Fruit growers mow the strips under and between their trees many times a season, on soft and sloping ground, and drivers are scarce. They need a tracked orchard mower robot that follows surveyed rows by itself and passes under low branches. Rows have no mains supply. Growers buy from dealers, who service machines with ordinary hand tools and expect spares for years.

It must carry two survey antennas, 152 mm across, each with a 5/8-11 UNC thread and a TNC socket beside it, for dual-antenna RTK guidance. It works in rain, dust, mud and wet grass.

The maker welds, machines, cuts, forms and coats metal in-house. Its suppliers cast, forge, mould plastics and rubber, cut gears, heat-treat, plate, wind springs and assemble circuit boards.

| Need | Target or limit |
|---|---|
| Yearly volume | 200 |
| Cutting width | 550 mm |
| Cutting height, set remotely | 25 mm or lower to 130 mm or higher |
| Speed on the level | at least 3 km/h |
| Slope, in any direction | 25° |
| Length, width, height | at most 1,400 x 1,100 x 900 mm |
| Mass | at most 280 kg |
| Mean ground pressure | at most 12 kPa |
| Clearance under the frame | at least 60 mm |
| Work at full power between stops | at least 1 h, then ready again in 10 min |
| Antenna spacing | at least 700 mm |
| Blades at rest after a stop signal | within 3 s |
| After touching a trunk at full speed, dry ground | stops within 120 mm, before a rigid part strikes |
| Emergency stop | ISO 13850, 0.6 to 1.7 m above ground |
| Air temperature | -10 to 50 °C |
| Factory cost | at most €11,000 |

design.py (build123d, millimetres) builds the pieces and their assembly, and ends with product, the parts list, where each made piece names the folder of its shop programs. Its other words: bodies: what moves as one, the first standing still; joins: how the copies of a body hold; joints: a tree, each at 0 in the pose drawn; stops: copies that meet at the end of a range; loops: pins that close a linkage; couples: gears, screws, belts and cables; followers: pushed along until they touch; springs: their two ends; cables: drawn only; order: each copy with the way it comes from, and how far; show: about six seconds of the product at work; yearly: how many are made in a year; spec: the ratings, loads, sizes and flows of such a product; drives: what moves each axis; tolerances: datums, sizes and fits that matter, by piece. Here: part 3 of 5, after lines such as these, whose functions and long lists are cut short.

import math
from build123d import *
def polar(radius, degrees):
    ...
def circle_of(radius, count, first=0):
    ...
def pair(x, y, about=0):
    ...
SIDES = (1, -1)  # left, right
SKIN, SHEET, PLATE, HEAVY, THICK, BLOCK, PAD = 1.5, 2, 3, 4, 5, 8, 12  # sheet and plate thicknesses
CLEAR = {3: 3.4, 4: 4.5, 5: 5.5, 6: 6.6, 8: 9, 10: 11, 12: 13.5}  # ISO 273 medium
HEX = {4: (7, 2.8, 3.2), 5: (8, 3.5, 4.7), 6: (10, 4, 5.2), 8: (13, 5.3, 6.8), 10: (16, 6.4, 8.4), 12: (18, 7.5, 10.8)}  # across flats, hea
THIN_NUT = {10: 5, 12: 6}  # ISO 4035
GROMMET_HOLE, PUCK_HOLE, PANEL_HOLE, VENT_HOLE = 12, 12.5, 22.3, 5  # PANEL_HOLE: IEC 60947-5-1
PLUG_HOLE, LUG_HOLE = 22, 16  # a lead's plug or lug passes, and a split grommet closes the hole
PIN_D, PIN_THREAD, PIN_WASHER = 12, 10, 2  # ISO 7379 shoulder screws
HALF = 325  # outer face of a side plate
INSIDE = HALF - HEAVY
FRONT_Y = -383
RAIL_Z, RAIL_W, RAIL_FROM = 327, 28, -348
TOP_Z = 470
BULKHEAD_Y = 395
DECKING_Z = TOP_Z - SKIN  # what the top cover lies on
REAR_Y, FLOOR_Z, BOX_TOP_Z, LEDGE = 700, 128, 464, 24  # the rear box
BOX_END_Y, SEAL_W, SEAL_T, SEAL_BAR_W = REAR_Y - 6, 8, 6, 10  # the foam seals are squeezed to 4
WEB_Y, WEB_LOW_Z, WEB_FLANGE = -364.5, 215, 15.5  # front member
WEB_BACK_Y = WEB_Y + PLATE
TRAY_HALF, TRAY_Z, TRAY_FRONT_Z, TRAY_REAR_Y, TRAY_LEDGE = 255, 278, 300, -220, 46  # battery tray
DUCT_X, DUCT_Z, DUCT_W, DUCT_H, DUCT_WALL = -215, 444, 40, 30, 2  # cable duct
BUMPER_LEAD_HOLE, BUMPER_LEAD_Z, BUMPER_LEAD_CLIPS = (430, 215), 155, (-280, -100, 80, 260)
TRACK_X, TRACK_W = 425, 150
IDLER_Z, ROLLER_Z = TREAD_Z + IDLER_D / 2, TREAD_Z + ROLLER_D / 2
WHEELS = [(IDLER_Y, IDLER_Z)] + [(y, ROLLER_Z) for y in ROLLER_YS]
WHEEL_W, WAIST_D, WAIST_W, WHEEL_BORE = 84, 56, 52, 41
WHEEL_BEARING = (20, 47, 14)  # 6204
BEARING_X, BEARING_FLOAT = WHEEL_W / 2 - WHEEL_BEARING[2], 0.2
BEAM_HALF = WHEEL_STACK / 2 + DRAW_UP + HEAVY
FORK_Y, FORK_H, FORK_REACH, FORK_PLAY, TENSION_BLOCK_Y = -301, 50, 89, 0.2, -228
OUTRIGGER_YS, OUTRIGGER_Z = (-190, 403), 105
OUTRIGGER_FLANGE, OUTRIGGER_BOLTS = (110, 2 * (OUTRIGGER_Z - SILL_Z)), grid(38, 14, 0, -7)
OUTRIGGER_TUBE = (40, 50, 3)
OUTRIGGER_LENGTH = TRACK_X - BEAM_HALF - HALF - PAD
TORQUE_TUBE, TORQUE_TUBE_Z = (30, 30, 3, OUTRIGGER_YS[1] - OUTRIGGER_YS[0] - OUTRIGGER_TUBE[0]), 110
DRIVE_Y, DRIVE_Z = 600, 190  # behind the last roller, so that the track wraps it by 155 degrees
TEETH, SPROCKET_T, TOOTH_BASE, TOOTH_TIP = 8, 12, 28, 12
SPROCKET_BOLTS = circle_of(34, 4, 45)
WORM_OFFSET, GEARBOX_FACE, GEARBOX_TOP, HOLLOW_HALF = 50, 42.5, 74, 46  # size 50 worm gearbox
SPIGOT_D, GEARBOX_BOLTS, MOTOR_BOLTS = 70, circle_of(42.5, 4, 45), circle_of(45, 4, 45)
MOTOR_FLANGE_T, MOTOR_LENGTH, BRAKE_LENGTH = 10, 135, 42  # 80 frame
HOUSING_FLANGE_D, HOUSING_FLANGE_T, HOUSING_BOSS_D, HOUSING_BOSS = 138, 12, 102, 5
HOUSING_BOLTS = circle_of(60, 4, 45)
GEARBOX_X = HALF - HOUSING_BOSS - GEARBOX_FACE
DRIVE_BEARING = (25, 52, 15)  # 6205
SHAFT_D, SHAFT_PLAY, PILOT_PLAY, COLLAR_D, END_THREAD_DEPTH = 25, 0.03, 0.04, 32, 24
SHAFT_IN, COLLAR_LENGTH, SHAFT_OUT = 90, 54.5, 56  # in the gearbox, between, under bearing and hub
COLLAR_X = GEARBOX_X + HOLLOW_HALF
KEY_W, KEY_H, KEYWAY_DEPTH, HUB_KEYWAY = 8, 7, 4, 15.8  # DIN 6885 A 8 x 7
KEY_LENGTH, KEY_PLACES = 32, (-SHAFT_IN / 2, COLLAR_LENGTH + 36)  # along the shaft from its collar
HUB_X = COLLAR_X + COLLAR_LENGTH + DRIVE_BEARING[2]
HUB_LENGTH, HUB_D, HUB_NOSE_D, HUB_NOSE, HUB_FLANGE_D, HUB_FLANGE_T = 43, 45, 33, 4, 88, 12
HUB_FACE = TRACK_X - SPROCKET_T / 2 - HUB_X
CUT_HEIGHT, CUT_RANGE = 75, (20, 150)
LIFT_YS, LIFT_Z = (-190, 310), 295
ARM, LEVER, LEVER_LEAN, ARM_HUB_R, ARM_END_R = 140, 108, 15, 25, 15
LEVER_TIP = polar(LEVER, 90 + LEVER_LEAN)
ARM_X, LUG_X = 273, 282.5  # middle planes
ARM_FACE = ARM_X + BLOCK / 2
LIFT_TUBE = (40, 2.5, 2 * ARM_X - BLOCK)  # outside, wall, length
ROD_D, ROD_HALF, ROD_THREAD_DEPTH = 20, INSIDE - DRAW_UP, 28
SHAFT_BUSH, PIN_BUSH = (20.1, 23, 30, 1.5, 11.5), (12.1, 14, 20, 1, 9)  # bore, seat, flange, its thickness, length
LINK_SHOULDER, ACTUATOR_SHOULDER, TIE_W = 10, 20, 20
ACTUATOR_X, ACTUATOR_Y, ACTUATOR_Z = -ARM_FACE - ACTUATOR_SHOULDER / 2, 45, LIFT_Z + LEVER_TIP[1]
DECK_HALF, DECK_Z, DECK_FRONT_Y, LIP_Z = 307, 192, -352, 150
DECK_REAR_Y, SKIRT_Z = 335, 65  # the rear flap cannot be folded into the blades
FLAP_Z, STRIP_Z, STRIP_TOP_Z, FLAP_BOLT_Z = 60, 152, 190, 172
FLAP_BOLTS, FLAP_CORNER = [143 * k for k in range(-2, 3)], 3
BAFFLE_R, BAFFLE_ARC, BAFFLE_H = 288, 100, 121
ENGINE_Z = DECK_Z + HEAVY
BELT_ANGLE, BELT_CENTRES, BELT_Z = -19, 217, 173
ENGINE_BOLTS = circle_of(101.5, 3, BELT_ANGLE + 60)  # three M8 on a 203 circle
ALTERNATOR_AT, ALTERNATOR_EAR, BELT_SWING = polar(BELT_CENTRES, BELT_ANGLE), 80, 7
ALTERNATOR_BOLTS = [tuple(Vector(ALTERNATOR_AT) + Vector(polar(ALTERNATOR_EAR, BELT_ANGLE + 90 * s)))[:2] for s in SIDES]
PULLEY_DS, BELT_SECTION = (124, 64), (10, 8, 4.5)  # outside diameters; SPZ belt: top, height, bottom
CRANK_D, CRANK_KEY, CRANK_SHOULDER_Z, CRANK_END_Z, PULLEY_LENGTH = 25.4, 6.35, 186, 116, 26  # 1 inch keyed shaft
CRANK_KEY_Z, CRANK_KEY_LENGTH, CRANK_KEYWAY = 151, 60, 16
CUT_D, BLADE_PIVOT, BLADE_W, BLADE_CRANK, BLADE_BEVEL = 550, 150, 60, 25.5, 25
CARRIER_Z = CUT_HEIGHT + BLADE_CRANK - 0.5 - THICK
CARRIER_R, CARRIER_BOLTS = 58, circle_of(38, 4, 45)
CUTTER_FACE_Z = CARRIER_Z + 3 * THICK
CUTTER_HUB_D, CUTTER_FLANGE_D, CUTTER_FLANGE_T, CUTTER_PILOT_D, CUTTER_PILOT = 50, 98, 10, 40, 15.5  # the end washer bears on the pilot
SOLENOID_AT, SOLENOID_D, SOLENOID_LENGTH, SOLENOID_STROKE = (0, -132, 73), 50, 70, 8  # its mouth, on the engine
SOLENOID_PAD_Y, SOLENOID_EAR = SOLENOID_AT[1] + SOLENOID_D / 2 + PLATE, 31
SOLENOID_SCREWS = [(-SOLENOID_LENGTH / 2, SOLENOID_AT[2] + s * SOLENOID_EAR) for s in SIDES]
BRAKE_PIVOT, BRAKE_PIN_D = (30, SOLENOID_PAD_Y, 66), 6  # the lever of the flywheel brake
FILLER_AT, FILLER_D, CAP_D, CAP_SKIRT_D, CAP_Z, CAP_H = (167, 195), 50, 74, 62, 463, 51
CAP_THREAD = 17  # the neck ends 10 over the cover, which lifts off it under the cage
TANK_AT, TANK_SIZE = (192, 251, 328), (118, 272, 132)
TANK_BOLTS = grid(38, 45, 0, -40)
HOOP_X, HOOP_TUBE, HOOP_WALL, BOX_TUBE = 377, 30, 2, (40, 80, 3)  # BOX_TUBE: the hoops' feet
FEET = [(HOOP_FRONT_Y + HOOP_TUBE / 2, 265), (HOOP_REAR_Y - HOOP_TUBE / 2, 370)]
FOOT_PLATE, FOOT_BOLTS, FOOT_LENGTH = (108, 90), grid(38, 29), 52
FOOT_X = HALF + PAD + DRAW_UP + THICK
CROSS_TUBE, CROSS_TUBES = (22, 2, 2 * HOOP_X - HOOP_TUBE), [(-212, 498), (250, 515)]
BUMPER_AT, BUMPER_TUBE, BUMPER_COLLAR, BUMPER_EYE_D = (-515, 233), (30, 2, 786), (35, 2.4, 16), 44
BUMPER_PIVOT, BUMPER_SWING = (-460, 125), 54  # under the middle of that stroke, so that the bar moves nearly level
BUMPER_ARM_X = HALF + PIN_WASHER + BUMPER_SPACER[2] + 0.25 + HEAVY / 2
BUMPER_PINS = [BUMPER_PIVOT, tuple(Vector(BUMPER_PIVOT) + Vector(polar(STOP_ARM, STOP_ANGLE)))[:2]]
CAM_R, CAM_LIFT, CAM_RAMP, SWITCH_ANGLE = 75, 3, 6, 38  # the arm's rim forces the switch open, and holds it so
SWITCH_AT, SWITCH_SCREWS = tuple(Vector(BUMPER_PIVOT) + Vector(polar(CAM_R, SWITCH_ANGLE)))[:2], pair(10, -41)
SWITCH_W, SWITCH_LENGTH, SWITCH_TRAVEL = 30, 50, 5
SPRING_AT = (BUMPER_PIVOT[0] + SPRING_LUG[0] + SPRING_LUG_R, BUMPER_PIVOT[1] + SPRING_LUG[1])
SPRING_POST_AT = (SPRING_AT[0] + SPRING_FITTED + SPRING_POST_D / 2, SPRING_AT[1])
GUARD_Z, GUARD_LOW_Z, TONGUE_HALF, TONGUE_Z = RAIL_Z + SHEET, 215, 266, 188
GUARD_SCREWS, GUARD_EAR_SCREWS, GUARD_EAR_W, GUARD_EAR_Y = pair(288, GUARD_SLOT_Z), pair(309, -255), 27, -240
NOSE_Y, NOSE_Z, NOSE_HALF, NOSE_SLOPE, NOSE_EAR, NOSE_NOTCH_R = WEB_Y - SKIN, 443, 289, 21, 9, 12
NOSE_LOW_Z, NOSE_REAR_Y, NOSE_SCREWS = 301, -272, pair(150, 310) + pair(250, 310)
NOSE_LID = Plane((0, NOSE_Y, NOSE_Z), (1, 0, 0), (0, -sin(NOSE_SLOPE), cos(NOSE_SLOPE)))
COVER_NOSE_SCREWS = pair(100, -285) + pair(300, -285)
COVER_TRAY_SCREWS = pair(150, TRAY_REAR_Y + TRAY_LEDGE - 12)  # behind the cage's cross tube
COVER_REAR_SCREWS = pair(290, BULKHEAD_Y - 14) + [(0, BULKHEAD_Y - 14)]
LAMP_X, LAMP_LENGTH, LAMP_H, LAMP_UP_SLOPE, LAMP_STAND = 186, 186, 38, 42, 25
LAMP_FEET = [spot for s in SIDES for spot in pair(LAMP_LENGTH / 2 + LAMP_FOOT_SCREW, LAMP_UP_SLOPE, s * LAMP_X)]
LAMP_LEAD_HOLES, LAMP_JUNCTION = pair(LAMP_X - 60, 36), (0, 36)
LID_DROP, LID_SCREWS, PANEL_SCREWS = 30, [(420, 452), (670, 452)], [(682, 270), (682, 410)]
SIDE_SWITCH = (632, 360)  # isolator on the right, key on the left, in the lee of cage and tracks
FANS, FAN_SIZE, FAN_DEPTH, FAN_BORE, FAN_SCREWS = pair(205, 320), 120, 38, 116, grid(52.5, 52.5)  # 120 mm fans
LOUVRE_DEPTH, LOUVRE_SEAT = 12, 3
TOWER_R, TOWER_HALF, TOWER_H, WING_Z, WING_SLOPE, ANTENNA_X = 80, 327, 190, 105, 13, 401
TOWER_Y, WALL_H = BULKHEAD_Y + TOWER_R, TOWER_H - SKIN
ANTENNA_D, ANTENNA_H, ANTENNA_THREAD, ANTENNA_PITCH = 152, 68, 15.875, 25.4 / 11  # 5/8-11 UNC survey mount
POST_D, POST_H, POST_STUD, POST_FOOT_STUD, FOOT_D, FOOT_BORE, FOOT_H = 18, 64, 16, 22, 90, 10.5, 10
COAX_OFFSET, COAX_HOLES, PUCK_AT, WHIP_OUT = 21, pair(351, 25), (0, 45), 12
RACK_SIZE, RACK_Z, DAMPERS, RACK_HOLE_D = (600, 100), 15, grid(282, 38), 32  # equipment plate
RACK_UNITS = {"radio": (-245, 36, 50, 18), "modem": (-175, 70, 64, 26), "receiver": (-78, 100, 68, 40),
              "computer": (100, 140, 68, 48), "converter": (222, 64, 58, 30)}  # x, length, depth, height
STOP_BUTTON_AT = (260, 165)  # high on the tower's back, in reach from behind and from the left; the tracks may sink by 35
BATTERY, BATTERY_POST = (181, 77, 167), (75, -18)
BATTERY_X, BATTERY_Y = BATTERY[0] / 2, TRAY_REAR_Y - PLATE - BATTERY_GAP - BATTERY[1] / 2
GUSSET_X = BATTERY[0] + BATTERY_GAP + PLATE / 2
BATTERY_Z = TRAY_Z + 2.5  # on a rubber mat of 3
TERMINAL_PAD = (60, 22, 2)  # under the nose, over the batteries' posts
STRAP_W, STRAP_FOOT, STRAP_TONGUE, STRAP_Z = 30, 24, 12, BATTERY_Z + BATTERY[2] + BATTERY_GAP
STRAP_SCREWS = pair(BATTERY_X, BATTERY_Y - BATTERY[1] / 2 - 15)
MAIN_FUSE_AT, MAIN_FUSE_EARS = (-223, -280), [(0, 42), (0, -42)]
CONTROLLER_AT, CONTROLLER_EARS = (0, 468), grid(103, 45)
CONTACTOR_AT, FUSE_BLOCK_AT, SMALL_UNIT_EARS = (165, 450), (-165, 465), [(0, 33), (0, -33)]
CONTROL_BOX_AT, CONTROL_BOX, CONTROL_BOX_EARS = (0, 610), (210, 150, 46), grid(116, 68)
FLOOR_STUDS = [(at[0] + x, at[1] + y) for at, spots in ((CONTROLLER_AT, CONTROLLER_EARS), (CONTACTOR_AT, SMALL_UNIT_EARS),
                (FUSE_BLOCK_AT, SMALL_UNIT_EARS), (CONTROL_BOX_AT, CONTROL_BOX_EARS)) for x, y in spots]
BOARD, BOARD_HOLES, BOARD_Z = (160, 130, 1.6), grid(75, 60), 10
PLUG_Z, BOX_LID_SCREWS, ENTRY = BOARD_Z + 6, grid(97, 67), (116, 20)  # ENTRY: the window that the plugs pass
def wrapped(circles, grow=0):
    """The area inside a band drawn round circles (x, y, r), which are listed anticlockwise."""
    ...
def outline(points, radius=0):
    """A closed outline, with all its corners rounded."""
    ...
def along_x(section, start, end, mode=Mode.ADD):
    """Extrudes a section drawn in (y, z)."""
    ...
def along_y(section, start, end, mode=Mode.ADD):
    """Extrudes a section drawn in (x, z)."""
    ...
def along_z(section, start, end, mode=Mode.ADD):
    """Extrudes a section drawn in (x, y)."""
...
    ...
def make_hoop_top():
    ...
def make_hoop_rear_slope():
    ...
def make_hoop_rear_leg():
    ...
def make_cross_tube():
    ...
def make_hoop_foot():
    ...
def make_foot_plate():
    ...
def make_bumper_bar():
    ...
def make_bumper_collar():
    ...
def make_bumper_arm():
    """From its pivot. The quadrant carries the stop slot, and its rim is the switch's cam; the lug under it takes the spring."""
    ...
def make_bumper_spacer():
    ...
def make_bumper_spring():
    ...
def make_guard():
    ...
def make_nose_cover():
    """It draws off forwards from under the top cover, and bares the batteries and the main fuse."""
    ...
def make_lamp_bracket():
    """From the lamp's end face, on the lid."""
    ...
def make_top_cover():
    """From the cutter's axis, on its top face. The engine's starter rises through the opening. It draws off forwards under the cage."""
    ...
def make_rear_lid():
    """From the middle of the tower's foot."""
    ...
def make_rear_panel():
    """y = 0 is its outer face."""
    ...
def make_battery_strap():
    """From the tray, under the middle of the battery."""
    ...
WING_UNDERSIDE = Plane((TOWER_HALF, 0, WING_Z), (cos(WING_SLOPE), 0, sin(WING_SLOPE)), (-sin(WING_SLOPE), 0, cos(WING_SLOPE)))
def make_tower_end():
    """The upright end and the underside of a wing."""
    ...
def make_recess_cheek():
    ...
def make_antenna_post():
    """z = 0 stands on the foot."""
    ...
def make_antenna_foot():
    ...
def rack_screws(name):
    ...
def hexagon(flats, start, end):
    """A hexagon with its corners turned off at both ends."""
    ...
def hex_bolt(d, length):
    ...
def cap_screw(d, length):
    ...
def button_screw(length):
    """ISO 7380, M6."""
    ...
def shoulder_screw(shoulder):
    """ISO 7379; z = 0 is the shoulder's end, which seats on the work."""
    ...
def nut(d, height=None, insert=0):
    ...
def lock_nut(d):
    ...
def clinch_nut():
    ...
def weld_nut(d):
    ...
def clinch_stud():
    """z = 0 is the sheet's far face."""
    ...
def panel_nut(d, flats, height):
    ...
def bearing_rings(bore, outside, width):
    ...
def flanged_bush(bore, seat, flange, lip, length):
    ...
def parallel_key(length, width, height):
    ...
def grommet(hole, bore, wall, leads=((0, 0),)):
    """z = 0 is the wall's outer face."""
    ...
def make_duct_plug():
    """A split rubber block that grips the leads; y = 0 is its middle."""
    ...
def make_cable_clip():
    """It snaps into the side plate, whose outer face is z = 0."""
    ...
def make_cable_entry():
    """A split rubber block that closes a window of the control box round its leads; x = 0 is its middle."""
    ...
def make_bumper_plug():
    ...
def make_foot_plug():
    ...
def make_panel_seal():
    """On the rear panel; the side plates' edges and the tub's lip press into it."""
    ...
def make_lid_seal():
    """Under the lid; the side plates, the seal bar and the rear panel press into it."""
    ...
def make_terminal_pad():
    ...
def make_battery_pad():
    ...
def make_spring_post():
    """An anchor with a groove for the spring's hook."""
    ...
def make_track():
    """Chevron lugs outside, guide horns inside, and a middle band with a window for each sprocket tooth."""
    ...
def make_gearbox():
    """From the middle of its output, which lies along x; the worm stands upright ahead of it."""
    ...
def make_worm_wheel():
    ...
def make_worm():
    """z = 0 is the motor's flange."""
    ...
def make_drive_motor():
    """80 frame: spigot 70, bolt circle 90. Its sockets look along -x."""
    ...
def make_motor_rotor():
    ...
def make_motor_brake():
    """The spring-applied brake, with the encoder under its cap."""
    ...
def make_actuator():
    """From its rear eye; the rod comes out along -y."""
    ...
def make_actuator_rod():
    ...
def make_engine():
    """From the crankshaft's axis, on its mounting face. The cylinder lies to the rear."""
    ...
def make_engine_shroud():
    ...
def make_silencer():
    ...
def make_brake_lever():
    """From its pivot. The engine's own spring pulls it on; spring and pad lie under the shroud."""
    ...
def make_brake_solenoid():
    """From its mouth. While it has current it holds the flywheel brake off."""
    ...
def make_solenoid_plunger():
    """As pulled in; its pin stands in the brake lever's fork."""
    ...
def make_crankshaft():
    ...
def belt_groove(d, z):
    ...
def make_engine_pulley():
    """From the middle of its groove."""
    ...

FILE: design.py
def make_v_belt():
    top, height, bottom = BELT_SECTION
    pulleys = [(0, 0, PULLEY_DS[0] / 2), (BELT_CENTRES, 0, PULLEY_DS[1] / 2)]
    with BuildPart() as belt:
        along_z(wrapped(pulleys), -top / 2, top / 2)
        along_z(wrapped(pulleys, -height), -top / 2, top / 2, Mode.SUBTRACT)
        for face in belt.faces().filter_by(Plane.XY):
            face = belt.faces().filter_by(Plane.XY).sort_by_distance(face.center())[0]
            chamfer(face.inner_wires()[0].edges(), height - 0.01, (top - bottom) / 2, reference=face)
    return belt.part


ALTERNATOR_STUDS = [(30, 30, 138), (30, -30, 138)]  # output, earth


def make_alternator():
    """From its shaft, on the ears' face."""
    with BuildPart() as alternator:
        spin([(0, 0), (112, 0), (134, 20), (134, 45), (128, 45), (128, 75), (134, 75), (134, 105), (112, 126), (0, 126)])
        for s in SIDES:
            along_z(wrapped([(0, 0, 40), (0, s * ALTERNATOR_EAR, 12)]), 0, 14)
        with Locations((0, 0, 31), (0, 0, 92)), PolarLocations(66, 18):  # vents
            Box(10, 8, 18, mode=Mode.SUBTRACT)
        rounds(8, 120, ALTERNATOR_STUDS[0][2], [stud[:2] for stud in ALTERNATOR_STUDS])
        holes(17.2, 0, 110)
        holes(92, 29.9, 90.1)
        holes(8, 0, 14, [(0, s * ALTERNATOR_EAR) for s in SIDES])
    return alternator.part


def make_alternator_rotor():
    groove = BELT_Z - ENGINE_Z
    with BuildPart() as rotor:
        hexagon(22, groove - 15, groove - 8)
        rounds(17, groove - 15, 108)
        rounds(90, 30, 90)
        rounds(PULLEY_DS[1], groove - 8, groove + 8)
        belt_groove(PULLEY_DS[1], groove)
    return rotor.part


FILLER_ON_TANK = moved([FILLER_AT], (-TANK_AT[0], -TANK_AT[1]))
FUEL_OUTLET = (30, -TANK_SIZE[1] / 2 - 12, 16)
PICK_UP_AT, PICK_UP_BEND = (0, 0, 9), 30  # the outlet's tube draws from the middle of the floor, which stays under fuel on a slope


def make_fuel_tank():
    x, y, z = TANK_SIZE[0] / 2, TANK_SIZE[1] / 2, TANK_SIZE[2]
    neck = CAP_Z + CAP_THREAD - TANK_AT[2]
    with BuildPart() as tank:
        block(-x, x, -y, y, 0, z, 14)
        fillet(tank.edges().group_by(Axis.Z)[-1] + tank.edges().group_by(Axis.Z)[0], 6)
        rounds(FILLER_D, z - 5, neck, FILLER_ON_TANK)
        block(3 - x, x - 3, 3 - y, y - 3, 4, z - 4, 11, Mode.SUBTRACT)
        rounds(16, 3, 16, TANK_BOLTS)
        holes(FILLER_D - 8, z - 5, neck, FILLER_ON_TANK)
        holes(6, 0, 12, TANK_BOLTS)
        with BuildLine() as tube:
            FilletPolyline(FUEL_OUTLET, Vector(FUEL_OUTLET) + Vector(0, PICK_UP_BEND, 0), PICK_UP_AT, radius=PICK_UP_BEND)
        for d, mode in ((8, Mode.ADD), (4, Mode.SUBTRACT)):
            with BuildSketch(Plane(FUEL_OUTLET, z_dir=(0, 1, 0))):
                Circle(d / 2)
            sweep(path=tube.line, mode=mode)
    return tank.part


def make_fuel_cap():
    with BuildPart() as cap:
        spin([(0, 0), (CAP_SKIRT_D, 0), (CAP_SKIRT_D, CAP_H - 27), (CAP_D, CAP_H - 25), (CAP_D, CAP_H - 7), (CAP_D - 10, CAP_H - 2), (30, CAP_H - 2), (26, CAP_H), (0, CAP_H)])
        holes(16, CAP_H - 25, CAP_H, circle_of(CAP_D / 2 + 3, 8, 22.5))
        holes(FILLER_D, 0, CAP_THREAD)
    return cap.part


def make_battery():
    x, y, z = BATTERY[0] / 2, BATTERY[1] / 2, BATTERY[2]
    with BuildPart() as battery:
        block(-x, x, -y, y, 0, z, 4)
        for post_x, post_y in pair(*BATTERY_POST):  # upright tabs, whose bolts are reached from the front
            block(post_x - 7, post_x + 7, post_y - 1.5, post_y + 1.5, z, z + 12)
        holes(CLEAR[5], -2, 2, pair(BATTERY_POST[0], z + 6), upright(BATTERY_POST[1]))
    return battery.part


def eared_case(length, depth, height, screws, d, ear=3):
    """A sealed case on a base plate that reaches out to its screws."""
    x, y = (max(max(abs(spot[k]) for spot in screws) + 1.2 * d, size / 2) for k, size in enumerate((length, depth)))
    block(-x, x, -y, y, 0, ear, 3)
    block(-length / 2, length / 2, -depth / 2, depth / 2, ear, height, 4)
    holes(CLEAR[d], 0, ear, screws)


MAIN_FUSE_STUDS = [(0, -20, 34), (0, 20, 34)]  # battery, load


def make_main_fuse():
    with BuildPart() as fuse:
        eared_case(36, 66, 24, MAIN_FUSE_EARS, 5)
        rounds(12, 24, MAIN_FUSE_STUDS[0][2], [stud[:2] for stud in MAIN_FUSE_STUDS])
    return fuse.part


CONTROLLER_PORTS = {"plus": (30, -28), "minus": (-30, -28), "left motor": (72, 29), "right motor": (-72, 29), "left hall": (42, 29),
                    "right hall": (-42, 29), "computer": (14, 29), "board": (-14, 29)}
CONTROLLER_H = 55


def make_motor_controller():
    with BuildPart() as controller:
        eared_case(190, 112, CONTROLLER_H - 10, CONTROLLER_EARS, 5)
        with Locations((0, 0, 25)), GridLocations(12, 110, 14, 2):  # fins
            Box(6, 8, 44, mode=Mode.SUBTRACT)
        for name, spot in CONTROLLER_PORTS.items():
            rounds(22 if "motor" in name else 14, CONTROLLER_H - 10, CONTROLLER_H, [spot])
    return controller.part


CONTACTOR_H, CONTACTOR_STUD = 72, 13


def make_contactor():
    with BuildPart() as contactor:
        eared_case(54, 50, CONTACTOR_H - 12, SMALL_UNIT_EARS, 5)
        rounds(12, 40, CONTACTOR_H, pair(CONTACTOR_STUD, 0))
    return contactor.part


FUSE_BLOCK_H, FUSE_BLOCK_PORTS = 38, {"plus": (-30, -14), "minus": (30, -14), "engine": (-30, 14), "key": (0, 14), "tower": (30, 14)}


def make_fuse_block():
    with BuildPart() as fuses:
        eared_case(84, 50, FUSE_BLOCK_H - 6, SMALL_UNIT_EARS, 5)
        rounds(10, 20, FUSE_BLOCK_H, list(FUSE_BLOCK_PORTS.values()))
    return fuses.part


def make_control_box():
    """The leads come in with their plugs on, through a window in each end."""
    x, y, z = CONTROL_BOX[0] / 2, CONTROL_BOX[1] / 2, CONTROL_BOX[2]
    with BuildPart() as box:
        eared_case(*CONTROL_BOX, CONTROL_BOX_EARS, 5)
        block(3 - x, x - 3, 3 - y, y - 3, 3, z, 2, Mode.SUBTRACT)
        rounds(12, 3, z, BOX_LID_SCREWS)
        rounds(8, 3, BOARD_Z, BOARD_HOLES)
        holes(4, z - 14, z, BOX_LID_SCREWS)
        holes(3, 2, BOARD_Z, BOARD_HOLES)
        with BuildSketch(Plane.YZ), Locations((0, PLUG_Z)):
            RectangleRounded(*ENTRY, 4)
        extrude(amount=x, both=True, mode=Mode.SUBTRACT)
    return box.part


def make_control_box_lid():
    x, y = CONTROL_BOX[0] / 2, CONTROL_BOX[1] / 2
    with BuildPart() as lid:
        block(-x, x, -y, y, 0, 4, 4)
        holes(CLEAR[4], 0, 4, BOX_LID_SCREWS)
    return lid.part


def make_fan():
    """z = 0 lies on the rear panel; it blows along +z."""
    half = FAN_SIZE / 2
    with BuildPart() as fan:
        block(-half, half, -half, half, 0, FAN_DEPTH, 5)
        holes(FAN_BORE, 0, FAN_DEPTH)
        rounds(50, 3, FAN_DEPTH)
        with Locations((0, 0, FAN_DEPTH - 2)), PolarLocations(41, 4, 45):  # struts
            Box(38, 4, 4)
        with Locations((0, 0, 17)), PolarLocations(39, 7):
            Box(34, 32, 1.5, rotation=(40, 0, 0))
        holes(CLEAR[4], 0, FAN_DEPTH, FAN_SCREWS)
    return fan.part


def make_fan_louvre():
    """z = 0 lies on the rear panel. Its slats shed the rain, and a filter mat lies behind them."""
    half, reach = FAN_SIZE / 2 + 3, FAN_SCREWS[0][0] - 6
    with BuildPart() as louvre:
        block(-half, half, -half, half, 0, LOUVRE_DEPTH, 6)
        holes(FAN_BORE, 0, 5)
        for y in range(-42, 56, 12):
            along_x(outline([(y - 4, 5), (y + 6, 5), (y, LOUVRE_DEPTH), (y - 10, LOUVRE_DEPTH)]), -reach, reach, Mode.SUBTRACT)
        holes(CLEAR[4], 0, LOUVRE_SEAT, FAN_SCREWS)
        holes(9, LOUVRE_SEAT, LOUVRE_DEPTH, FAN_SCREWS)
    return louvre.part


SWITCH_DEPTH = 48


def panel_switch(head_d):
    """A 22 mm panel unit; z = 0 is the panel's face."""
    rounds(head_d, 0, 10)
    rounds(22, -16, 0)
    block(-8, 8, -7, 7, -SWITCH_DEPTH, -16)


def make_stop_button():
    with BuildPart() as button:
        panel_switch(34)
        holes(14.2, -6, 10)
    return button.part


def make_stop_button_head():
    with BuildPart() as head:
        spin([(0, -2), (14, -2), (14, 14), (40, 14), (40, 20), (34, 25), (0, 27)])
    return head.part


def make_key_switch():
    with BuildPart() as switch:
        panel_switch(29)
        along_y(wrapped([(0, 10, 5), (0, 28, 11)]), -1.5, 1.5)
    return switch.part


ISOLATOR_STUD = 14


def make_isolator():
    """It goes in from behind, and z = 0 is the panel's inner face."""
    with BuildPart() as isolator:
        rounds(56, -SWITCH_DEPTH + 12, 0)
        rounds(12, -SWITCH_DEPTH, -20, [(0, s * ISOLATOR_STUD) for s in SIDES])
        rounds(22, 0, 14)
        block(-9, 9, -4, 4, 14, 40, 2)
    return isolator.part


def make_bumper_switch():
    """x = 0 lies on the side plate; z = 0 is the tip of its plunger."""
    half = SWITCH_W / 2
    with BuildPart() as switch:
        along_x(outline([(-half, -SWITCH_LENGTH), (half, -SWITCH_LENGTH), (half, -15), (-half, -15)], 3), 0, 16)
        rounds(15, -15, -11, [(8, 0)])
        holes(10.1, -24 - SWITCH_TRAVEL, -11, [(8, 0)])
        holes(CLEAR[4], 0, 16, SWITCH_SCREWS, Plane.YZ)
    return switch.part


def make_switch_plunger():
    with BuildPart() as plunger:
        rounds(10, -24, -8)
        along_x(wrapped([(0, -5, 5), (0, -9, 3)]), -2.5, 4)
    return plunger.part


LAMP_FACE, LAMP_WINDOW, LAMP_LEDS = -22, (164, 24), [(27 * (k - 2.5), 0) for k in range(6)]


def make_lamp():
    """From the middle between its end screws; it shines along -y."""
    half, high = LAMP_LENGTH / 2, LAMP_H / 2
    with BuildPart() as lamp:
        along_x(outline([(LAMP_FACE, -high), (-6, -high), (19, -9), (19, 9), (-6, high), (LAMP_FACE, high)], 2), -half, half)
        along_y(outline([(half, 9), (half - 8, high), (8 - half, high), (-half, 9), (-half, -9), (8 - half, -high), (half - 8, -high), (half, -9)]),
                LAMP_FACE, 19, Mode.INTERSECT)
        for z in (-6, 0, 6):  # cooling fins
            block(8 - half, half - 8, 8, 20, z - 1.5, z + 1.5, mode=Mode.SUBTRACT)
        along_y(lamp_window(1), LAMP_FACE, LAMP_FACE + 14, Mode.SUBTRACT)
        along_y(lamp_window(), LAMP_FACE + 1, LAMP_FACE + 3, Mode.SUBTRACT)
        rounds(4, 0, 1, [(x, s * 15.5) for x in (-72, -24, 24, 72) for s in SIDES], upright(LAMP_FACE))
        for s in SIDES:
            holes(6, s * half, s * (half - 11), plane=Plane.YZ)
    return lamp.part


def lamp_window(bezel=0):
    x, z = LAMP_WINDOW[0] / 2 - bezel, LAMP_WINDOW[1] / 2 - bezel
    return outline([(-x, -z), (x, -z), (x, z), (-x, z)], 5)


def make_lamp_reflector():
    with BuildPart() as reflector:
        along_y(lamp_window(1), LAMP_FACE + 3.3, LAMP_FACE + 14)
        with Locations(upright(LAMP_FACE + 8)), Locations(*LAMP_LEDS):
            Cone(3, 10, 10, mode=Mode.SUBTRACT)
    return reflector.part


def make_lamp_lens():
    with BuildPart() as lens:
        along_y(lamp_window(), LAMP_FACE + 1, LAMP_FACE + 3)
    return lens.part


def make_lamp_junction():
    with BuildPart() as junction:
        block(-24, 24, -10, 10, -20, 0, 3)
        holes(6, -12, 0)
    return junction.part


def make_antenna():
    """z = 0 sits on the post; its TNC socket is beside the thread."""
    with BuildPart() as antenna:
        with BuildSketch(Plane.XZ):
            with BuildLine():
                Polyline((ANTENNA_D / 2 - 5, 27), (ANTENNA_D / 2, 30), (ANTENNA_D / 2, 39), (ANTENNA_D / 2 - 3, 42))
                ThreePointArc((ANTENNA_D / 2 - 3, 42), (40, ANTENNA_H - 7), (0, ANTENNA_H))
                Polyline((0, ANTENNA_H), (0, 0), (29, 0), (40, 13), (ANTENNA_D / 2 - 5, 27))
            make_face()
        revolve(axis=Axis.Z)
        holes(ANTENNA_THREAD, 0, POST_STUD + 3)
    return antenna.part


def make_antenna_plug():
    with BuildPart() as plug:
        spin([(0, 0), (14, 0), (14, -12), (8, -14), (7, -20), (0, -20)])
    return plug.part


def make_puck_antenna():
    with BuildPart() as puck:
        spin([(0, 6), (24, 5.5), (40, 2), (40, 0), (12, 0), (12, -12), (0, -12)])
    return puck.part


def make_whip_antenna():
    with BuildPart() as whip:
        spin([(0, -9), (6, -9), (6, 0), (10, 0), (10, 16), (7, 22), (5.5, 78), (0, 80)])
    return whip.part


def make_damper():
    with BuildPart() as damper:
        rounds(20, 0, RACK_Z)
        holes(6, 0, 6.5)
        holes(6, RACK_Z - 6.5, RACK_Z)
    return damper.part


RACK_PORTS = {"radio": {"aerial": (0, -12), "board": (0, 12)},
              "modem": {"aerial": (-15, 15), "computer": (15, 15)},
              "receiver": {"right": (-30, -15), "left": (0, -15), "computer": (30, 0)},
              "computer": {"receiver": (-50, 0), "modem": (-25, 15), "can": (0, -15), "power": (50, 0)},
              "converter": {"out": (-15, 0), "in": (15, 15)}}
PORT_H = 8


def rack_unit(name):
    x, length, depth, height = RACK_UNITS[name]
    with BuildPart() as unit:
        eared_case(length, depth, height, moved(rack_screws(name), (-x, 0)), 4, 2)
        if name in ("computer", "converter"):
            with Locations((0, 0, height)), GridLocations(1, 8, 1, int(depth / 8) - 1):  # fins
                Box(length, 4, 12, mode=Mode.SUBTRACT)
        rounds(11, height - 8, height + PORT_H, list(RACK_PORTS[name].values()))
    return unit.part


# ================================================================ Places
DOWN = Rot(180, 0, 0)
TOWER = Pos(0, TOWER_Y, TOP_Z)
RACK_TOP = RACK_Z + HEAVY
MOTOR_Y, MOTOR_Z = DRIVE_Y - WORM_OFFSET, DRIVE_Z + GEARBOX_TOP
LEVER_YS = [y + LEVER_TIP[0] for y in LIFT_YS]
ALONG_BELT = Rot(0, 0, BELT_ANGLE)
ALTERNATOR = Pos(*ALTERNATOR_AT, ENGINE_Z) * ALONG_BELT
WING_HOLES = [TOWER * Rot(0, 0, turn) * WING_UNDERSIDE.location * Pos(WHIP_OUT, 0, 0) * DOWN for turn in (0, 180)]
LAMPS = [NOSE_LID.from_local_coords((s * LAMP_X, LAMP_UP_SLOPE, LAMP_STAND)) for s in SIDES]
ANTENNA_Z = TOWER_H + FOOT_H + POST_H
PLUNGER_WAY = -Vector(0, *polar(1, SWITCH_ANGLE))
SOLENOID, BRAKE_LEVER = (Vector(spot) + Vector(0, 0, ENGINE_Z) for spot in (SOLENOID_AT, BRAKE_PIVOT))
STOP_BUTTON = Vector(STOP_BUTTON_AT[0], TOWER_Y + TOWER_R, TOP_Z + STOP_BUTTON_AT[1])


def outward(side, x, y, z):
    """On that side, x from the middle, looking out."""
    return Plane((side * x, y, z), (0, side, 0), (side, 0, 0)).location


def inward(side, x, y, z):
    return outward(-side, -x, y, z)


def forward(x, y, z):
    return Plane((x, y, z), (1, 0, 0), (0, -1, 0)).location


def rearward(x, y, z):
    return Plane((x, y, z), (-1, 0, 0), (0, 1, 0)).location


def turned_for(side):
    return Rot(0, 0, 90 - 90 * side)


def axle_ends(offset, wheels=WHEELS):
    return [outward(end, end * s * TRACK_X + offset, y, z) for s in SIDES for y, z in wheels for end in SIDES]


def on_drive(x):
    return [outward(s, x, DRIVE_Y, DRIVE_Z) for s in SIDES]


def on_motor(z):
    return [Pos(s * GEARBOX_X, MOTOR_Y, MOTOR_Z + z) * turned_for(s) for s in SIDES]


def on_tension_screw(y, looking=rearward):
    return [looking(s * TRACK_X, y, IDLER_Z) for s in SIDES]


def on_lift(x, ahead=0, looking=outward):
    return [looking(s, x, y - ahead, LIFT_Z) for y in LIFT_YS for s in SIDES]


def on_feet(x):
    return [outward(s, x, y, z) for s in SIDES for y, z in FEET]


def on_hoops(k):
    way = (HOOP_LINE[k + 1] - HOOP_LINE[k]).normalized()
    return [Plane((s * HOOP_X, HOOP_LINE[k].X, HOOP_LINE[k].Y), (0, -way.Y, way.X), (0, way.X, way.Y)).location for s in SIDES]


def on_flaps(out):
    return [forward(0, DECK_FRONT_Y - out, FLAP_BOLT_Z), rearward(0, DECK_REAR_Y + out, FLAP_BOLT_Z)]


def spread(places, spots, z=0):
    return [place * Pos(*spot, z) for place in places for spot in spots]


def flat(spots, z):
    return [Pos(*spot, z) for spot in spots]


if __name__ == "__main__":
    gusset, pad, boss, beam, tension_block = make_tray_gusset(), make_cage_pad(), make_guard_boss(), make_track_beam(), make_tension_block()
    fork, outrigger, flange, idler, roller = make_tension_fork(), make_outrigger(), make_outrigger_flange(), make_idler(), make_road_roller()
    axle, shield, track, housing, shaft = make_wheel_axle(), make_dirt_shield(), make_track(), make_bearing_housing(), make_drive_shaft()
    hub, sprocket, end_washer, gearbox, worm = make_sprocket_hub(), make_sprocket(), make_end_washer(), make_gearbox(), make_worm()
    worm_wheel, motor, rotor, brake, arm = make_worm_wheel(), make_drive_motor(), make_motor_rotor(), make_motor_brake(), make_lift_arm()
    lift_tube, lift_rod, lift_spacer, baffle, lug = make_lift_tube(), make_lift_rod(), make_lift_spacer(), make_deck_baffle(), make_deck_lug()
    carrier, blade, blade_bush, flap, strip = make_blade_carrier(), make_swing_blade(), make_blade_bush(), make_flap(), make_flap_strip()

    hoop = [make_hoop_front_leg(), make_hoop_front_slope(), make_hoop_top(), make_hoop_rear_slope(), make_hoop_rear_leg()]
    cross_tube, foot, foot_plate, foot_plug = make_cross_tube(), make_hoop_foot(), make_foot_plate(), make_foot_plug()
    bumper_arm, bumper_plug, bumper_spacer, spring = make_bumper_arm(), make_bumper_plug(), make_bumper_spacer(), make_bumper_spring()
    spring_post, switch, plunger, battery, strap = make_spring_post(), make_bumper_switch(), make_switch_plunger(), make_battery(), make_battery_strap()
    lamp, reflector, lens, lamp_bracket = make_lamp(), make_lamp_reflector(), make_lamp_lens(), make_lamp_bracket()
    tower_end, cheek, post, antenna_foot = make_tower_end(), make_recess_cheek(), make_antenna_post(), make_antenna_foot()
    antenna, antenna_plug, damper, fan, louvre = make_antenna(), make_antenna_plug(), make_damper(), make_fan(), make_fan_louvre()
    collar, battery_pad, cable_entry, fork_plate = make_bumper_collar(), make_battery_pad(), make_cable_entry(), make_fork_plate()
    wheel_rings, drive_rings = bearing_rings(*WHEEL_BEARING), bearing_rings(*DRIVE_BEARING)
    shaft_bush, pin_bush, drive_key = flanged_bush(*SHAFT_BUSH), flanged_bush(*PIN_BUSH), parallel_key(KEY_LENGTH, KEY_W, KEY_H)
    link_pin, actuator_pin, torque_tube = shoulder_screw(LINK_SHOULDER), shoulder_screw(ACTUATOR_SHOULDER), make_torque_tube()
    m6x12, m6x20, m8x16, m8x20, m8x25 = (hex_bolt(*size) for size in ((6, 12), (6, 20), (8, 16), (8, 20), (8, 25)))
    m10x16, m10x20, m10x25, m12x25, m12x35, m12x100 = (hex_bolt(*size) for size in ((10, 16), (10, 20), (10, 25), (12, 25), (12, 35), (12, 100)))
    m3x8, m4x6, m4x12, m4x20, m4x50 = (cap_screw(*size) for size in ((3, 8), (4, 6), (4, 12), (4, 20), (4, 50)))
    cap5x12, cap6x20, cap8x30, lock4 = cap_screw(5, 12), cap_screw(6, 20), cap_screw(8, 30), lock_nut(4)
    button8, button10, button12, button16 = (button_screw(length) for length in (8, 10, 12, 16))
    clinch, stud, weld6, weld10 = clinch_nut(), clinch_stud(), weld_nut(6), weld_nut(10)
    lock5, lock6, lock12, nut10, nut12, thin10, thin12 = lock_nut(5), lock_nut(6), lock_nut(12), nut(10), nut(12), nut(10, THIN_NUT[10]), nut(12, THIN_NUT[12])
    washer8, washer10, ring_nut = disc(16, 8.4, 1.6), disc(20, 10.5, 2), panel_nut(22, 27, 6)
    skin_grommet, heavy_grommet = grommet(GROMMET_HOLE, 5, SKIN), grommet(LUG_HOLE, 8, PLATE)
    bulkhead_grommet, side_grommet = grommet(PLUG_HOLE, 6, PLATE), grommet(PLUG_HOLE, 5, HEAVY)
    duct_plug, cable_clip, terminal_pad = make_duct_plug(), make_cable_clip(), make_terminal_pad()
    stud_places = flat(FLOOR_STUDS, FLOOR_Z - PLATE) + flat(moved(MAIN_FUSE_EARS, MAIN_FUSE_AT), TRAY_Z - PLATE)
    outrigger_places = [(s, y, OUTRIGGER_Z) for s in SIDES for y in OUTRIGGER_YS]
    shaft_ends = on_drive(HUB_X + HUB_LENGTH) + [inward(s, GEARBOX_X - HOLLOW_HALF, DRIVE_Y, DRIVE_Z) for s in SIDES]
    bumper_places = [(s, y, z) for s in SIDES for y, z in BUMPER_PINS]
    switch_places = [Plane((s * HALF, *SWITCH_AT), (s, 0, 0), PLUNGER_WAY).location for s in SIDES]
    lamp_ends = [(centre, end) for centre in LAMPS for end in SIDES]
    control_box = Pos(*CONTROL_BOX_AT, FLOOR_Z)
    isolator_at, key_at, stop_at = outward(-1, HALF, *SIDE_SWITCH), outward(1, HALF, *SIDE_SWITCH), rearward(*STOP_BUTTON)
    fan_places = [rearward(x, REAR_Y, z) for x, z in FANS]
    battery_pad_places = ([Pos(s * BATTERY_X, BATTERY_Y, STRAP_Z) * DOWN for s in SIDES]
                          + [inward(s, GUSSET_X - PLATE / 2, BATTERY_Y + 10, TRAY_Z + 40) for s in SIDES]
                          + [forward(s * BATTERY_X, TRAY_REAR_Y - PLATE, BATTERY_Z + BATTERY[2] / 2) for s in SIDES])

    assembly = Compound(children=[
        Pos(HALF, 0, 0) * make_left_side_plate(),  # Left side plate-1
        Pos(-HALF, 0, 0) * make_right_side_plate(),  # Right side plate-1
        Pos(0, 0, 0) * make_rear_tub(),  # Rear tub-1
        Pos(0, 0, 0) * make_front_member(),  # Front member-1
        Pos(0, OUTRIGGER_YS[1], 0) * make_rear_member(),  # Rear member-1
        outward(1, -INSIDE, BULKHEAD_Y + PLATE + SEAL_BAR_W / 2, BOX_TOP_Z - PLATE / 2) * make_seal_bar(),  # Seal bar-1
        Pos(0, 0, 0) * make_battery_tray(),  # Battery tray-1
        *[Pos(s * GUSSET_X, 0, 0) * gusset for s in SIDES],  # Tray gusset
        rearward(DUCT_X, TRAY_REAR_Y, DUCT_Z) * make_cable_duct(),  # Cable duct-1
        Pos(TANK_AT) * make_tank_shelf(),  # Tank shelf-1
        Pos(ACTUATOR_X - (ACTUATOR_SHOULDER + BLOCK) / 2, ACTUATOR_Y, ACTUATOR_Z) * make_actuator_bracket(),  # Actuator bracket-1
        *[place * pad for place in on_feet(HALF)],  # Cage pad
        *[forward(x, WEB_Y, z) * boss for x, z in GUARD_SCREWS],  # Guard boss
        *[inward(s, INSIDE, y, z) * weld6 for s in SIDES for y, z in PANEL_SCREWS + LID_SCREWS],  # Box weld nut
        *[place * DOWN * weld6 for place in flat(GUARD_EAR_SCREWS, RAIL_Z - HEAVY)],  # Rail weld nut
        *[place * DOWN * weld6 for place in flat(COVER_REAR_SCREWS, DECKING_Z - PLATE)],  # Tub weld nut
        *[place * DOWN * weld6 for place in flat(COVER_TRAY_SCREWS, DECKING_Z - PLATE) + flat(STRAP_SCREWS, TRAY_Z - PLATE)],  # Tray weld nut
        *[rearward(x, WEB_BACK_Y, z) * weld6 for x, z in NOSE_SCREWS],  # Front weld nut
        *[place * stud for place in stud_places],  # Unit stud

        *[Pos(s * TRACK_X, 0, 0) * track for s in SIDES],  # Track
        *[Pos(s * TRACK_X, 0, 0) * beam for s in SIDES],  # Track beam
        *[place * tension_block for place in on_tension_screw(TENSION_BLOCK_Y)],  # Tension block
        *[outward(s, HALF + PAD, y, z) * outrigger for s, y, z in outrigger_places],  # Outrigger
        *[outward(s, HALF, y, z) * flange for s, y, z in outrigger_places],  # Outrigger flange
        *[rearward(s * (HALF + PAD + OUTRIGGER_LENGTH / 2), OUTRIGGER_YS[0] + OUTRIGGER_TUBE[0] / 2, TORQUE_TUBE_Z) * torque_tube for s in SIDES],  # Torque tube
        *[inward(s, INSIDE, y, z) * Pos(spot) * m10x16 for s, y, z in outrigger_places for spot in OUTRIGGER_BOLTS],  # Outrigger bolt
        *[outward(s, TRACK_X, *WHEELS[0]) * idler for s in SIDES],  # Idler
        *[outward(s, TRACK_X, y, z) * roller for s in SIDES for y, z in WHEELS[1:]],  # Road roller
        *[outward(s, TRACK_X, y, z) * axle for s in SIDES for y, z in WHEELS],  # Wheel axle
        *[place * wheel_rings[0] for place in axle_ends(BEARING_X)],  # Wheel bearing inner ring
        *[place * wheel_rings[1] for place in axle_ends(BEARING_X)],  # Wheel bearing outer ring
        *[place * shield for place in axle_ends(WHEEL_W / 2)],  # Dirt shield
        *[place * m10x20 for place in axle_ends(BEAM_HALF, WHEELS[1:])],  # Roller bolt
        *[place * washer10 for place in axle_ends(BEAM_HALF, WHEELS[:1])],  # Idler washer
        *[place * m10x20 for place in axle_ends(BEAM_HALF + 2, WHEELS[:1])],  # Idler bolt
        *[Pos(s * TRACK_X, FORK_Y, IDLER_Z) * fork for s in SIDES],  # Tension fork
        *[place * m12x100 for place in on_tension_screw(FORK_Y - HEAVY, forward)],  # Tension screw
        *[place * fork_plate for place in on_tension_screw(FORK_Y)],  # Fork plate
        *[place * thin12 for place in on_tension_screw(FORK_Y + PAD)],  # Fork nut
        *[place * nut12 for place in on_tension_screw(TENSION_BLOCK_Y, forward)],  # Tension nut
        *[place * thin12 for place in on_tension_screw(TENSION_BLOCK_Y - HEX[12][2], forward)],  # Tension lock nut

        *[place * housing for place in on_drive(HALF)],  # Bearing housing
        *[inward(s, INSIDE, DRIVE_Y, DRIVE_Z) * Pos(spot) * m8x16 for s in SIDES for spot in HOUSING_BOLTS],  # Housing bolt
        *[Pos(s * GEARBOX_X, DRIVE_Y, DRIVE_Z) * gearbox for s in SIDES],  # Gearbox
        *[place * cap8x30 for place in spread(on_drive(HALF + HOUSING_FLANGE_T), GEARBOX_BOLTS)],  # Gearbox screw
        *[place * worm_wheel for place in on_drive(GEARBOX_X)],  # Worm wheel
        *[place * worm for place in on_motor(0)],  # Worm
        *[place * motor for place in on_motor(0)],  # Drive motor
        *[place * rotor for place in on_motor(0)],  # Motor rotor
        *[place * brake for place in on_motor(MOTOR_LENGTH)],  # Motor brake
        *[place * cap6x20 for place in spread(on_motor(MOTOR_FLANGE_T), MOTOR_BOLTS)],  # Motor screw
        *[place * shaft for place in on_drive(COLLAR_X)],  # Drive shaft
        *[place * Pos(SHAFT_D / 2 - KEYWAY_DEPTH, 0, z) * drive_key for place in on_drive(COLLAR_X) for z in KEY_PLACES],  # Drive key
        *[place * drive_rings[0] for place in on_drive(COLLAR_X + COLLAR_LENGTH)],  # Drive bearing inner ring
        *[place * drive_rings[1] for place in on_drive(COLLAR_X + COLLAR_LENGTH)],  # Drive bearing outer ring
        *[place * hub for place in on_drive(HUB_X)],  # Sprocket hub
        *[place * sprocket for place in on_drive(HUB_X + HUB_FACE)],  # Sprocket
        *[place * m8x25 for place in spread(on_drive(HUB_X + HUB_FACE + SPROCKET_T), SPROCKET_BOLTS)],  # Sprocket bolt
        *[place * end_washer for place in shaft_ends + [Pos(0, 0, CUTTER_FACE_Z - CUTTER_PILOT) * DOWN]],  # End washer
        *[place * Pos(0, 0, BLOCK) * m10x25 for place in shaft_ends],  # Shaft bolt

        *[Pos(s * ARM_X, y, LIFT_Z) * arm for y in LIFT_YS for s in SIDES],  # Lift arm
        *[outward(1, -LIFT_TUBE[2] / 2, y, LIFT_Z) * lift_tube for y in LIFT_YS],  # Lift tube
        *[outward(1, 0, y, LIFT_Z) * lift_rod for y in LIFT_YS],  # Lift rod
        *[place * shaft_bush for place in on_lift(ARM_FACE)],  # Shaft bush
        *[place * lift_spacer for place in on_lift(ROD_HALF, looking=inward)],  # Lift spacer
        *[place * m12x25 for place in on_lift(HALF)],  # Rod bolt
        Pos(LUG_X, LEVER_YS[0], ACTUATOR_Z) * make_tie_rod(),  # Tie rod-1
        *[place * pin_bush for place in on_lift(ARM_FACE, ARM) + [inward(1, LUG_X - BLOCK / 2, y, ACTUATOR_Z) for y in LEVER_YS]],  # Pin bush
        *[place * link_pin for place in on_lift(LUG_X - BLOCK / 2, ARM, inward) + [outward(1, ARM_FACE, y, ACTUATOR_Z) for y in LEVER_YS]],  # Link pin
        Pos(ACTUATOR_X, ACTUATOR_Y, ACTUATOR_Z) * make_actuator(),  # Actuator-1
        Pos(ACTUATOR_X, LEVER_YS[0], ACTUATOR_Z) * make_actuator_rod(),  # Actuator rod-1
        outward(-1, ARM_FACE, LEVER_YS[0], ACTUATOR_Z) * actuator_pin,  # Actuator pin-1
        inward(-1, ARM_FACE + ACTUATOR_SHOULDER, ACTUATOR_Y, ACTUATOR_Z) * actuator_pin,  # Actuator pin-2
        *[place * thin10 for place in on_lift(LUG_X + BLOCK / 2, ARM) + [inward(1, ARM_X - BLOCK / 2, y, ACTUATOR_Z) for y in LEVER_YS]],  # Link pin nut
        inward(-1, ARM_X - BLOCK / 2, LEVER_YS[0], ACTUATOR_Z) * thin10,  # Actuator pin nut-1
        outward(-1, ARM_FACE + ACTUATOR_SHOULDER + BLOCK, ACTUATOR_Y, ACTUATOR_Z) * thin10,  # Actuator pin nut-2

        Pos(0, 0, DECK_Z) * make_deck_pan(),  # Deck pan-1
        Pos(0, 0, DECK_Z) * make_engine_plate(),  # Engine plate-1
        *[place * weld6 for place in flat(BELT_GUARD_SCREWS, ENGINE_Z)],  # Deck weld nut
        *[Pos(0, 0, DECK_Z - PLATE) * Rot(0, 0, turn - BAFFLE_ARC / 2) * baffle for turn in (0, 180)],  # Deck baffle
        *[Pos(s * LUG_X, y - ARM, LIFT_Z) * lug for y in LIFT_YS for s in SIDES],  # Deck lug
        Pos(0, 0, ENGINE_Z) * make_engine(),  # Engine-1
        Pos(0, 0, ENGINE_Z) * make_engine_shroud(),  # Engine shroud-1
        Pos(0, 0, ENGINE_Z) * make_silencer(),  # Silencer-1
        Pos(0, 0, ENGINE_Z) * make_crankshaft(),  # Crankshaft-1
        Pos(BRAKE_LEVER) * make_brake_lever(),  # Brake lever-1
        Pos(SOLENOID) * make_brake_solenoid(),  # Brake solenoid-1
        Pos(SOLENOID) * make_solenoid_plunger(),  # Solenoid plunger-1
        *[forward(x, SOLENOID_PAD_Y - PLATE, ENGINE_Z + z) * cap5x12 for x, z in SOLENOID_SCREWS],  # Solenoid screw
        *[place * DOWN * m8x25 for place in flat(ENGINE_BOLTS, DECK_Z - PLATE)],  # Engine bolt
        ALTERNATOR * make_alternator(),  # Alternator-1
        ALTERNATOR * make_alternator_rotor(),  # Alternator rotor-1
        *[place * DOWN * washer8 for place in flat(ALTERNATOR_BOLTS, DECK_Z - PLATE)],  # Alternator washer
        *[place * DOWN * m8x20 for place in flat(ALTERNATOR_BOLTS, DECK_Z - PLATE - 1.6)],  # Alternator bolt
        Pos((CRANK_D - CRANK_KEY) / 2 - 0.2, 0, CRANK_KEY_Z) * parallel_key(CRANK_KEY_LENGTH, CRANK_KEY, CRANK_KEY),  # Crank key-1
        Pos(0, 0, BELT_Z) * make_engine_pulley(),  # Engine pulley-1
        Pos(0, 0, BELT_Z) * ALONG_BELT * make_v_belt(),  # Alternator belt-1
        Pos(0, 0, DECK_Z - PLATE) * ALONG_BELT * make_belt_guard(),  # Belt guard-1
        *[place * DOWN * button16 for place in flat(BELT_GUARD_SCREWS, DECK_Z - PLATE - SKIN)],  # Belt guard screw
        Pos(0, 0, CUTTER_FACE_Z) * make_cutter_hub(),  # Cutter hub-1
        *[Pos(0, 0, z) * carrier for z in (CUTTER_FACE_Z - THICK, CARRIER_Z)],  # Blade carrier
        Pos(0, 0, CARRIER_Z + THICK) * make_carrier_spacer(),  # Carrier spacer-1
        *[place * DOWN * m8x25 for place in flat(CARRIER_BOLTS, CARRIER_Z)],  # Carrier bolt
        Pos(0, 0, CUTTER_FACE_Z - CUTTER_PILOT - BLOCK) * DOWN * hex_bolt(10, 45),  # Cutter bolt-1
        *[turned_for(s) * Pos(BLADE_PIVOT, 0, CUT_HEIGHT) * blade for s in SIDES],  # Swing blade
        *[place * blade_bush for place in flat(pair(BLADE_PIVOT, 0), CARRIER_Z + THICK)],  # Blade bush
        *[place * DOWN * m12x35 for place in flat(pair(BLADE_PIVOT, 0), CARRIER_Z)],  # Blade bolt
        *[place * lock12 for place in flat(pair(BLADE_PIVOT, 0), CUTTER_FACE_Z)],  # Blade lock nut
        *[place * flap for place in on_flaps(0)],  # Flap
        *[place * strip for place in on_flaps(HEAVY)],  # Flap strip
        *[place * Pos(x, 0, 0) * m6x20 for place in on_flaps(HEAVY + PLATE) for x in FLAP_BOLTS],  # Flap bolt
        *[place * Pos(x, 0, 0) * DOWN * lock6 for place in on_flaps(-PLATE) for x in FLAP_BOLTS],  # Flap lock nut
        Pos(TANK_AT) * make_fuel_tank(),  # Fuel tank-1
        *[place * DOWN * m6x12 for place in spread([Pos(TANK_AT)], TANK_BOLTS, -PLATE)],  # Tank bolt
        Pos(*FILLER_AT, CAP_Z) * make_fuel_cap(),  # Fuel cap-1

        *[place * hoop[0] for place in on_hoops(0)],  # Hoop front leg
        *[place * hoop[1] for place in on_hoops(1)],  # Hoop front slope
        *[place * hoop[2] for place in on_hoops(2)],  # Hoop top
        *[place * hoop[3] for place in on_hoops(3)],  # Hoop rear slope
        *[place * hoop[4] for place in on_hoops(4)],  # Hoop rear leg
        *[outward(1, -CROSS_TUBE[2] / 2, y, z) * cross_tube for y, z in CROSS_TUBES],  # Cross tube
        *[place * foot for place in on_feet(FOOT_X)],  # Hoop foot
        *[place * foot_plate for place in on_feet(FOOT_X - THICK)],  # Foot plate
        *[place * foot_plug for place in on_feet(FOOT_X + FOOT_LENGTH)],  # Foot plug
        *[place * m8x16 for place in spread(on_feet(FOOT_X), FOOT_BOLTS)],  # Cage bolt

        outward(1, -BUMPER_TUBE[2] / 2, *BUMPER_AT) * make_bumper_bar(),  # Bumper bar-1
        *[outward(s, BUMPER_TUBE[2] / 2, *BUMPER_AT) * bumper_plug for s in SIDES],  # Bumper plug
        *[outward(s, BUMPER_ARM_X - BUMPER_COLLAR[2] / 2, *BUMPER_AT) * collar for s in SIDES],  # Bumper collar
        *[Pos(s * BUMPER_ARM_X, *BUMPER_PIVOT) * bumper_arm for s in SIDES],  # Bumper arm
        *[outward(s, HALF, y, z) * washer10 for s, y, z in bumper_places],  # Bumper washer
        *[outward(s, HALF + PIN_WASHER, y, z) * bumper_spacer for s, y, z in bumper_places],  # Bumper spacer
        *[outward(s, HALF + PIN_WASHER, y, z) * link_pin for s, y, z in bumper_places],  # Bumper pin
        *[inward(s, INSIDE, y, z) * nut10 for s, y, z in bumper_places],  # Bumper nut
        *[rearward(s * BUMPER_ARM_X, *SPRING_AT) * spring for s in SIDES],  # Bumper spring
        *[outward(s, HALF, *SPRING_POST_AT) * spring_post for s in SIDES],  # Spring post
        *[inward(s, INSIDE, *SPRING_POST_AT) * lock6 for s in SIDES],  # Post lock nut
        *[place * switch for place in switch_places],  # Bumper switch
        *[place * Pos(8, 0, 0) * plunger for place in switch_places],  # Switch plunger
        *[outward(s, HALF + 16, y, z) * m4x20 for s in SIDES for y, z in moved(SWITCH_SCREWS, SWITCH_AT, SWITCH_ANGLE + 90)],  # Switch screw
        *[outward(s, HALF, y, BUMPER_LEAD_Z) * cable_clip for s in SIDES for y in BUMPER_LEAD_CLIPS],  # Cable clip

        Pos(0, 0, 0) * make_guard(),  # Guard-1
        *[forward(x, FRONT_Y - SHEET, z) * button12 for x, z in GUARD_SCREWS],  # Guard screw
        *[place * button12 for place in flat(GUARD_EAR_SCREWS, GUARD_Z)],  # Ear screw
        Pos(0, 0, 0) * make_nose_cover(),  # Nose cover-1
        *[place * DOWN * clinch for place in flat(COVER_NOSE_SCREWS, DECKING_Z - SKIN) + spread([NOSE_LID.location], LAMP_FEET, -SKIN)],  # Nose clinch nut
        *[Pos(k * (BATTERY_X + BATTERY_POST[0]), NOSE_REAR_Y - TERMINAL_PAD[1] / 2, DECKING_Z - SKIN) * terminal_pad for k in (-1, 0, 1)],  # Terminal pad
        *[forward(x, NOSE_Y, z) * button10 for x, z in NOSE_SCREWS],  # Nose screw
        *[Pos(centre) * lamp for centre in LAMPS],  # Lamp
        *[Pos(centre) * reflector for centre in LAMPS],  # Lamp reflector
        *[Pos(centre) * lens for centre in LAMPS],  # Lamp lens
        *[NOSE_LID.location * Pos(centre.X + end * LAMP_LENGTH / 2, LAMP_UP_SLOPE) * turned_for(end) * lamp_bracket for centre, end in lamp_ends],  # Lamp bracket
        *[outward(end, end * centre.X + LAMP_LENGTH / 2 + SHEET, centre.Y, centre.Z) * button12 for centre, end in lamp_ends],  # Lamp screw
        *[place * button10 for place in spread([NOSE_LID.location], LAMP_FEET, SHEET)],  # Bracket screw
        NOSE_LID.location * Pos(*LAMP_JUNCTION, -SKIN) * make_lamp_junction(),  # Lamp junction-1
        NOSE_LID.location * Pos(LAMP_JUNCTION) * button10,  # Junction screw-1
        *[place * skin_grommet for place in spread([NOSE_LID.location], LAMP_LEAD_HOLES) + spread([TOWER], COAX_HOLES, TOWER_H)],  # Skin grommet
        Pos(0, 0, TOP_Z) * make_top_cover(),  # Top cover-1
        *[place * button10 for place in flat(COVER_NOSE_SCREWS + COVER_TRAY_SCREWS + COVER_REAR_SCREWS, TOP_Z)],  # Cover screw
        TOWER * make_rear_lid(),  # Rear lid-1
        Pos(0, REAR_Y, 0) * make_rear_panel(),  # Rear panel-1
        Pos(0, 0, 0) * make_panel_seal(),  # Panel seal-1
        Pos(0, 0, 0) * make_lid_seal(),  # Lid seal-1
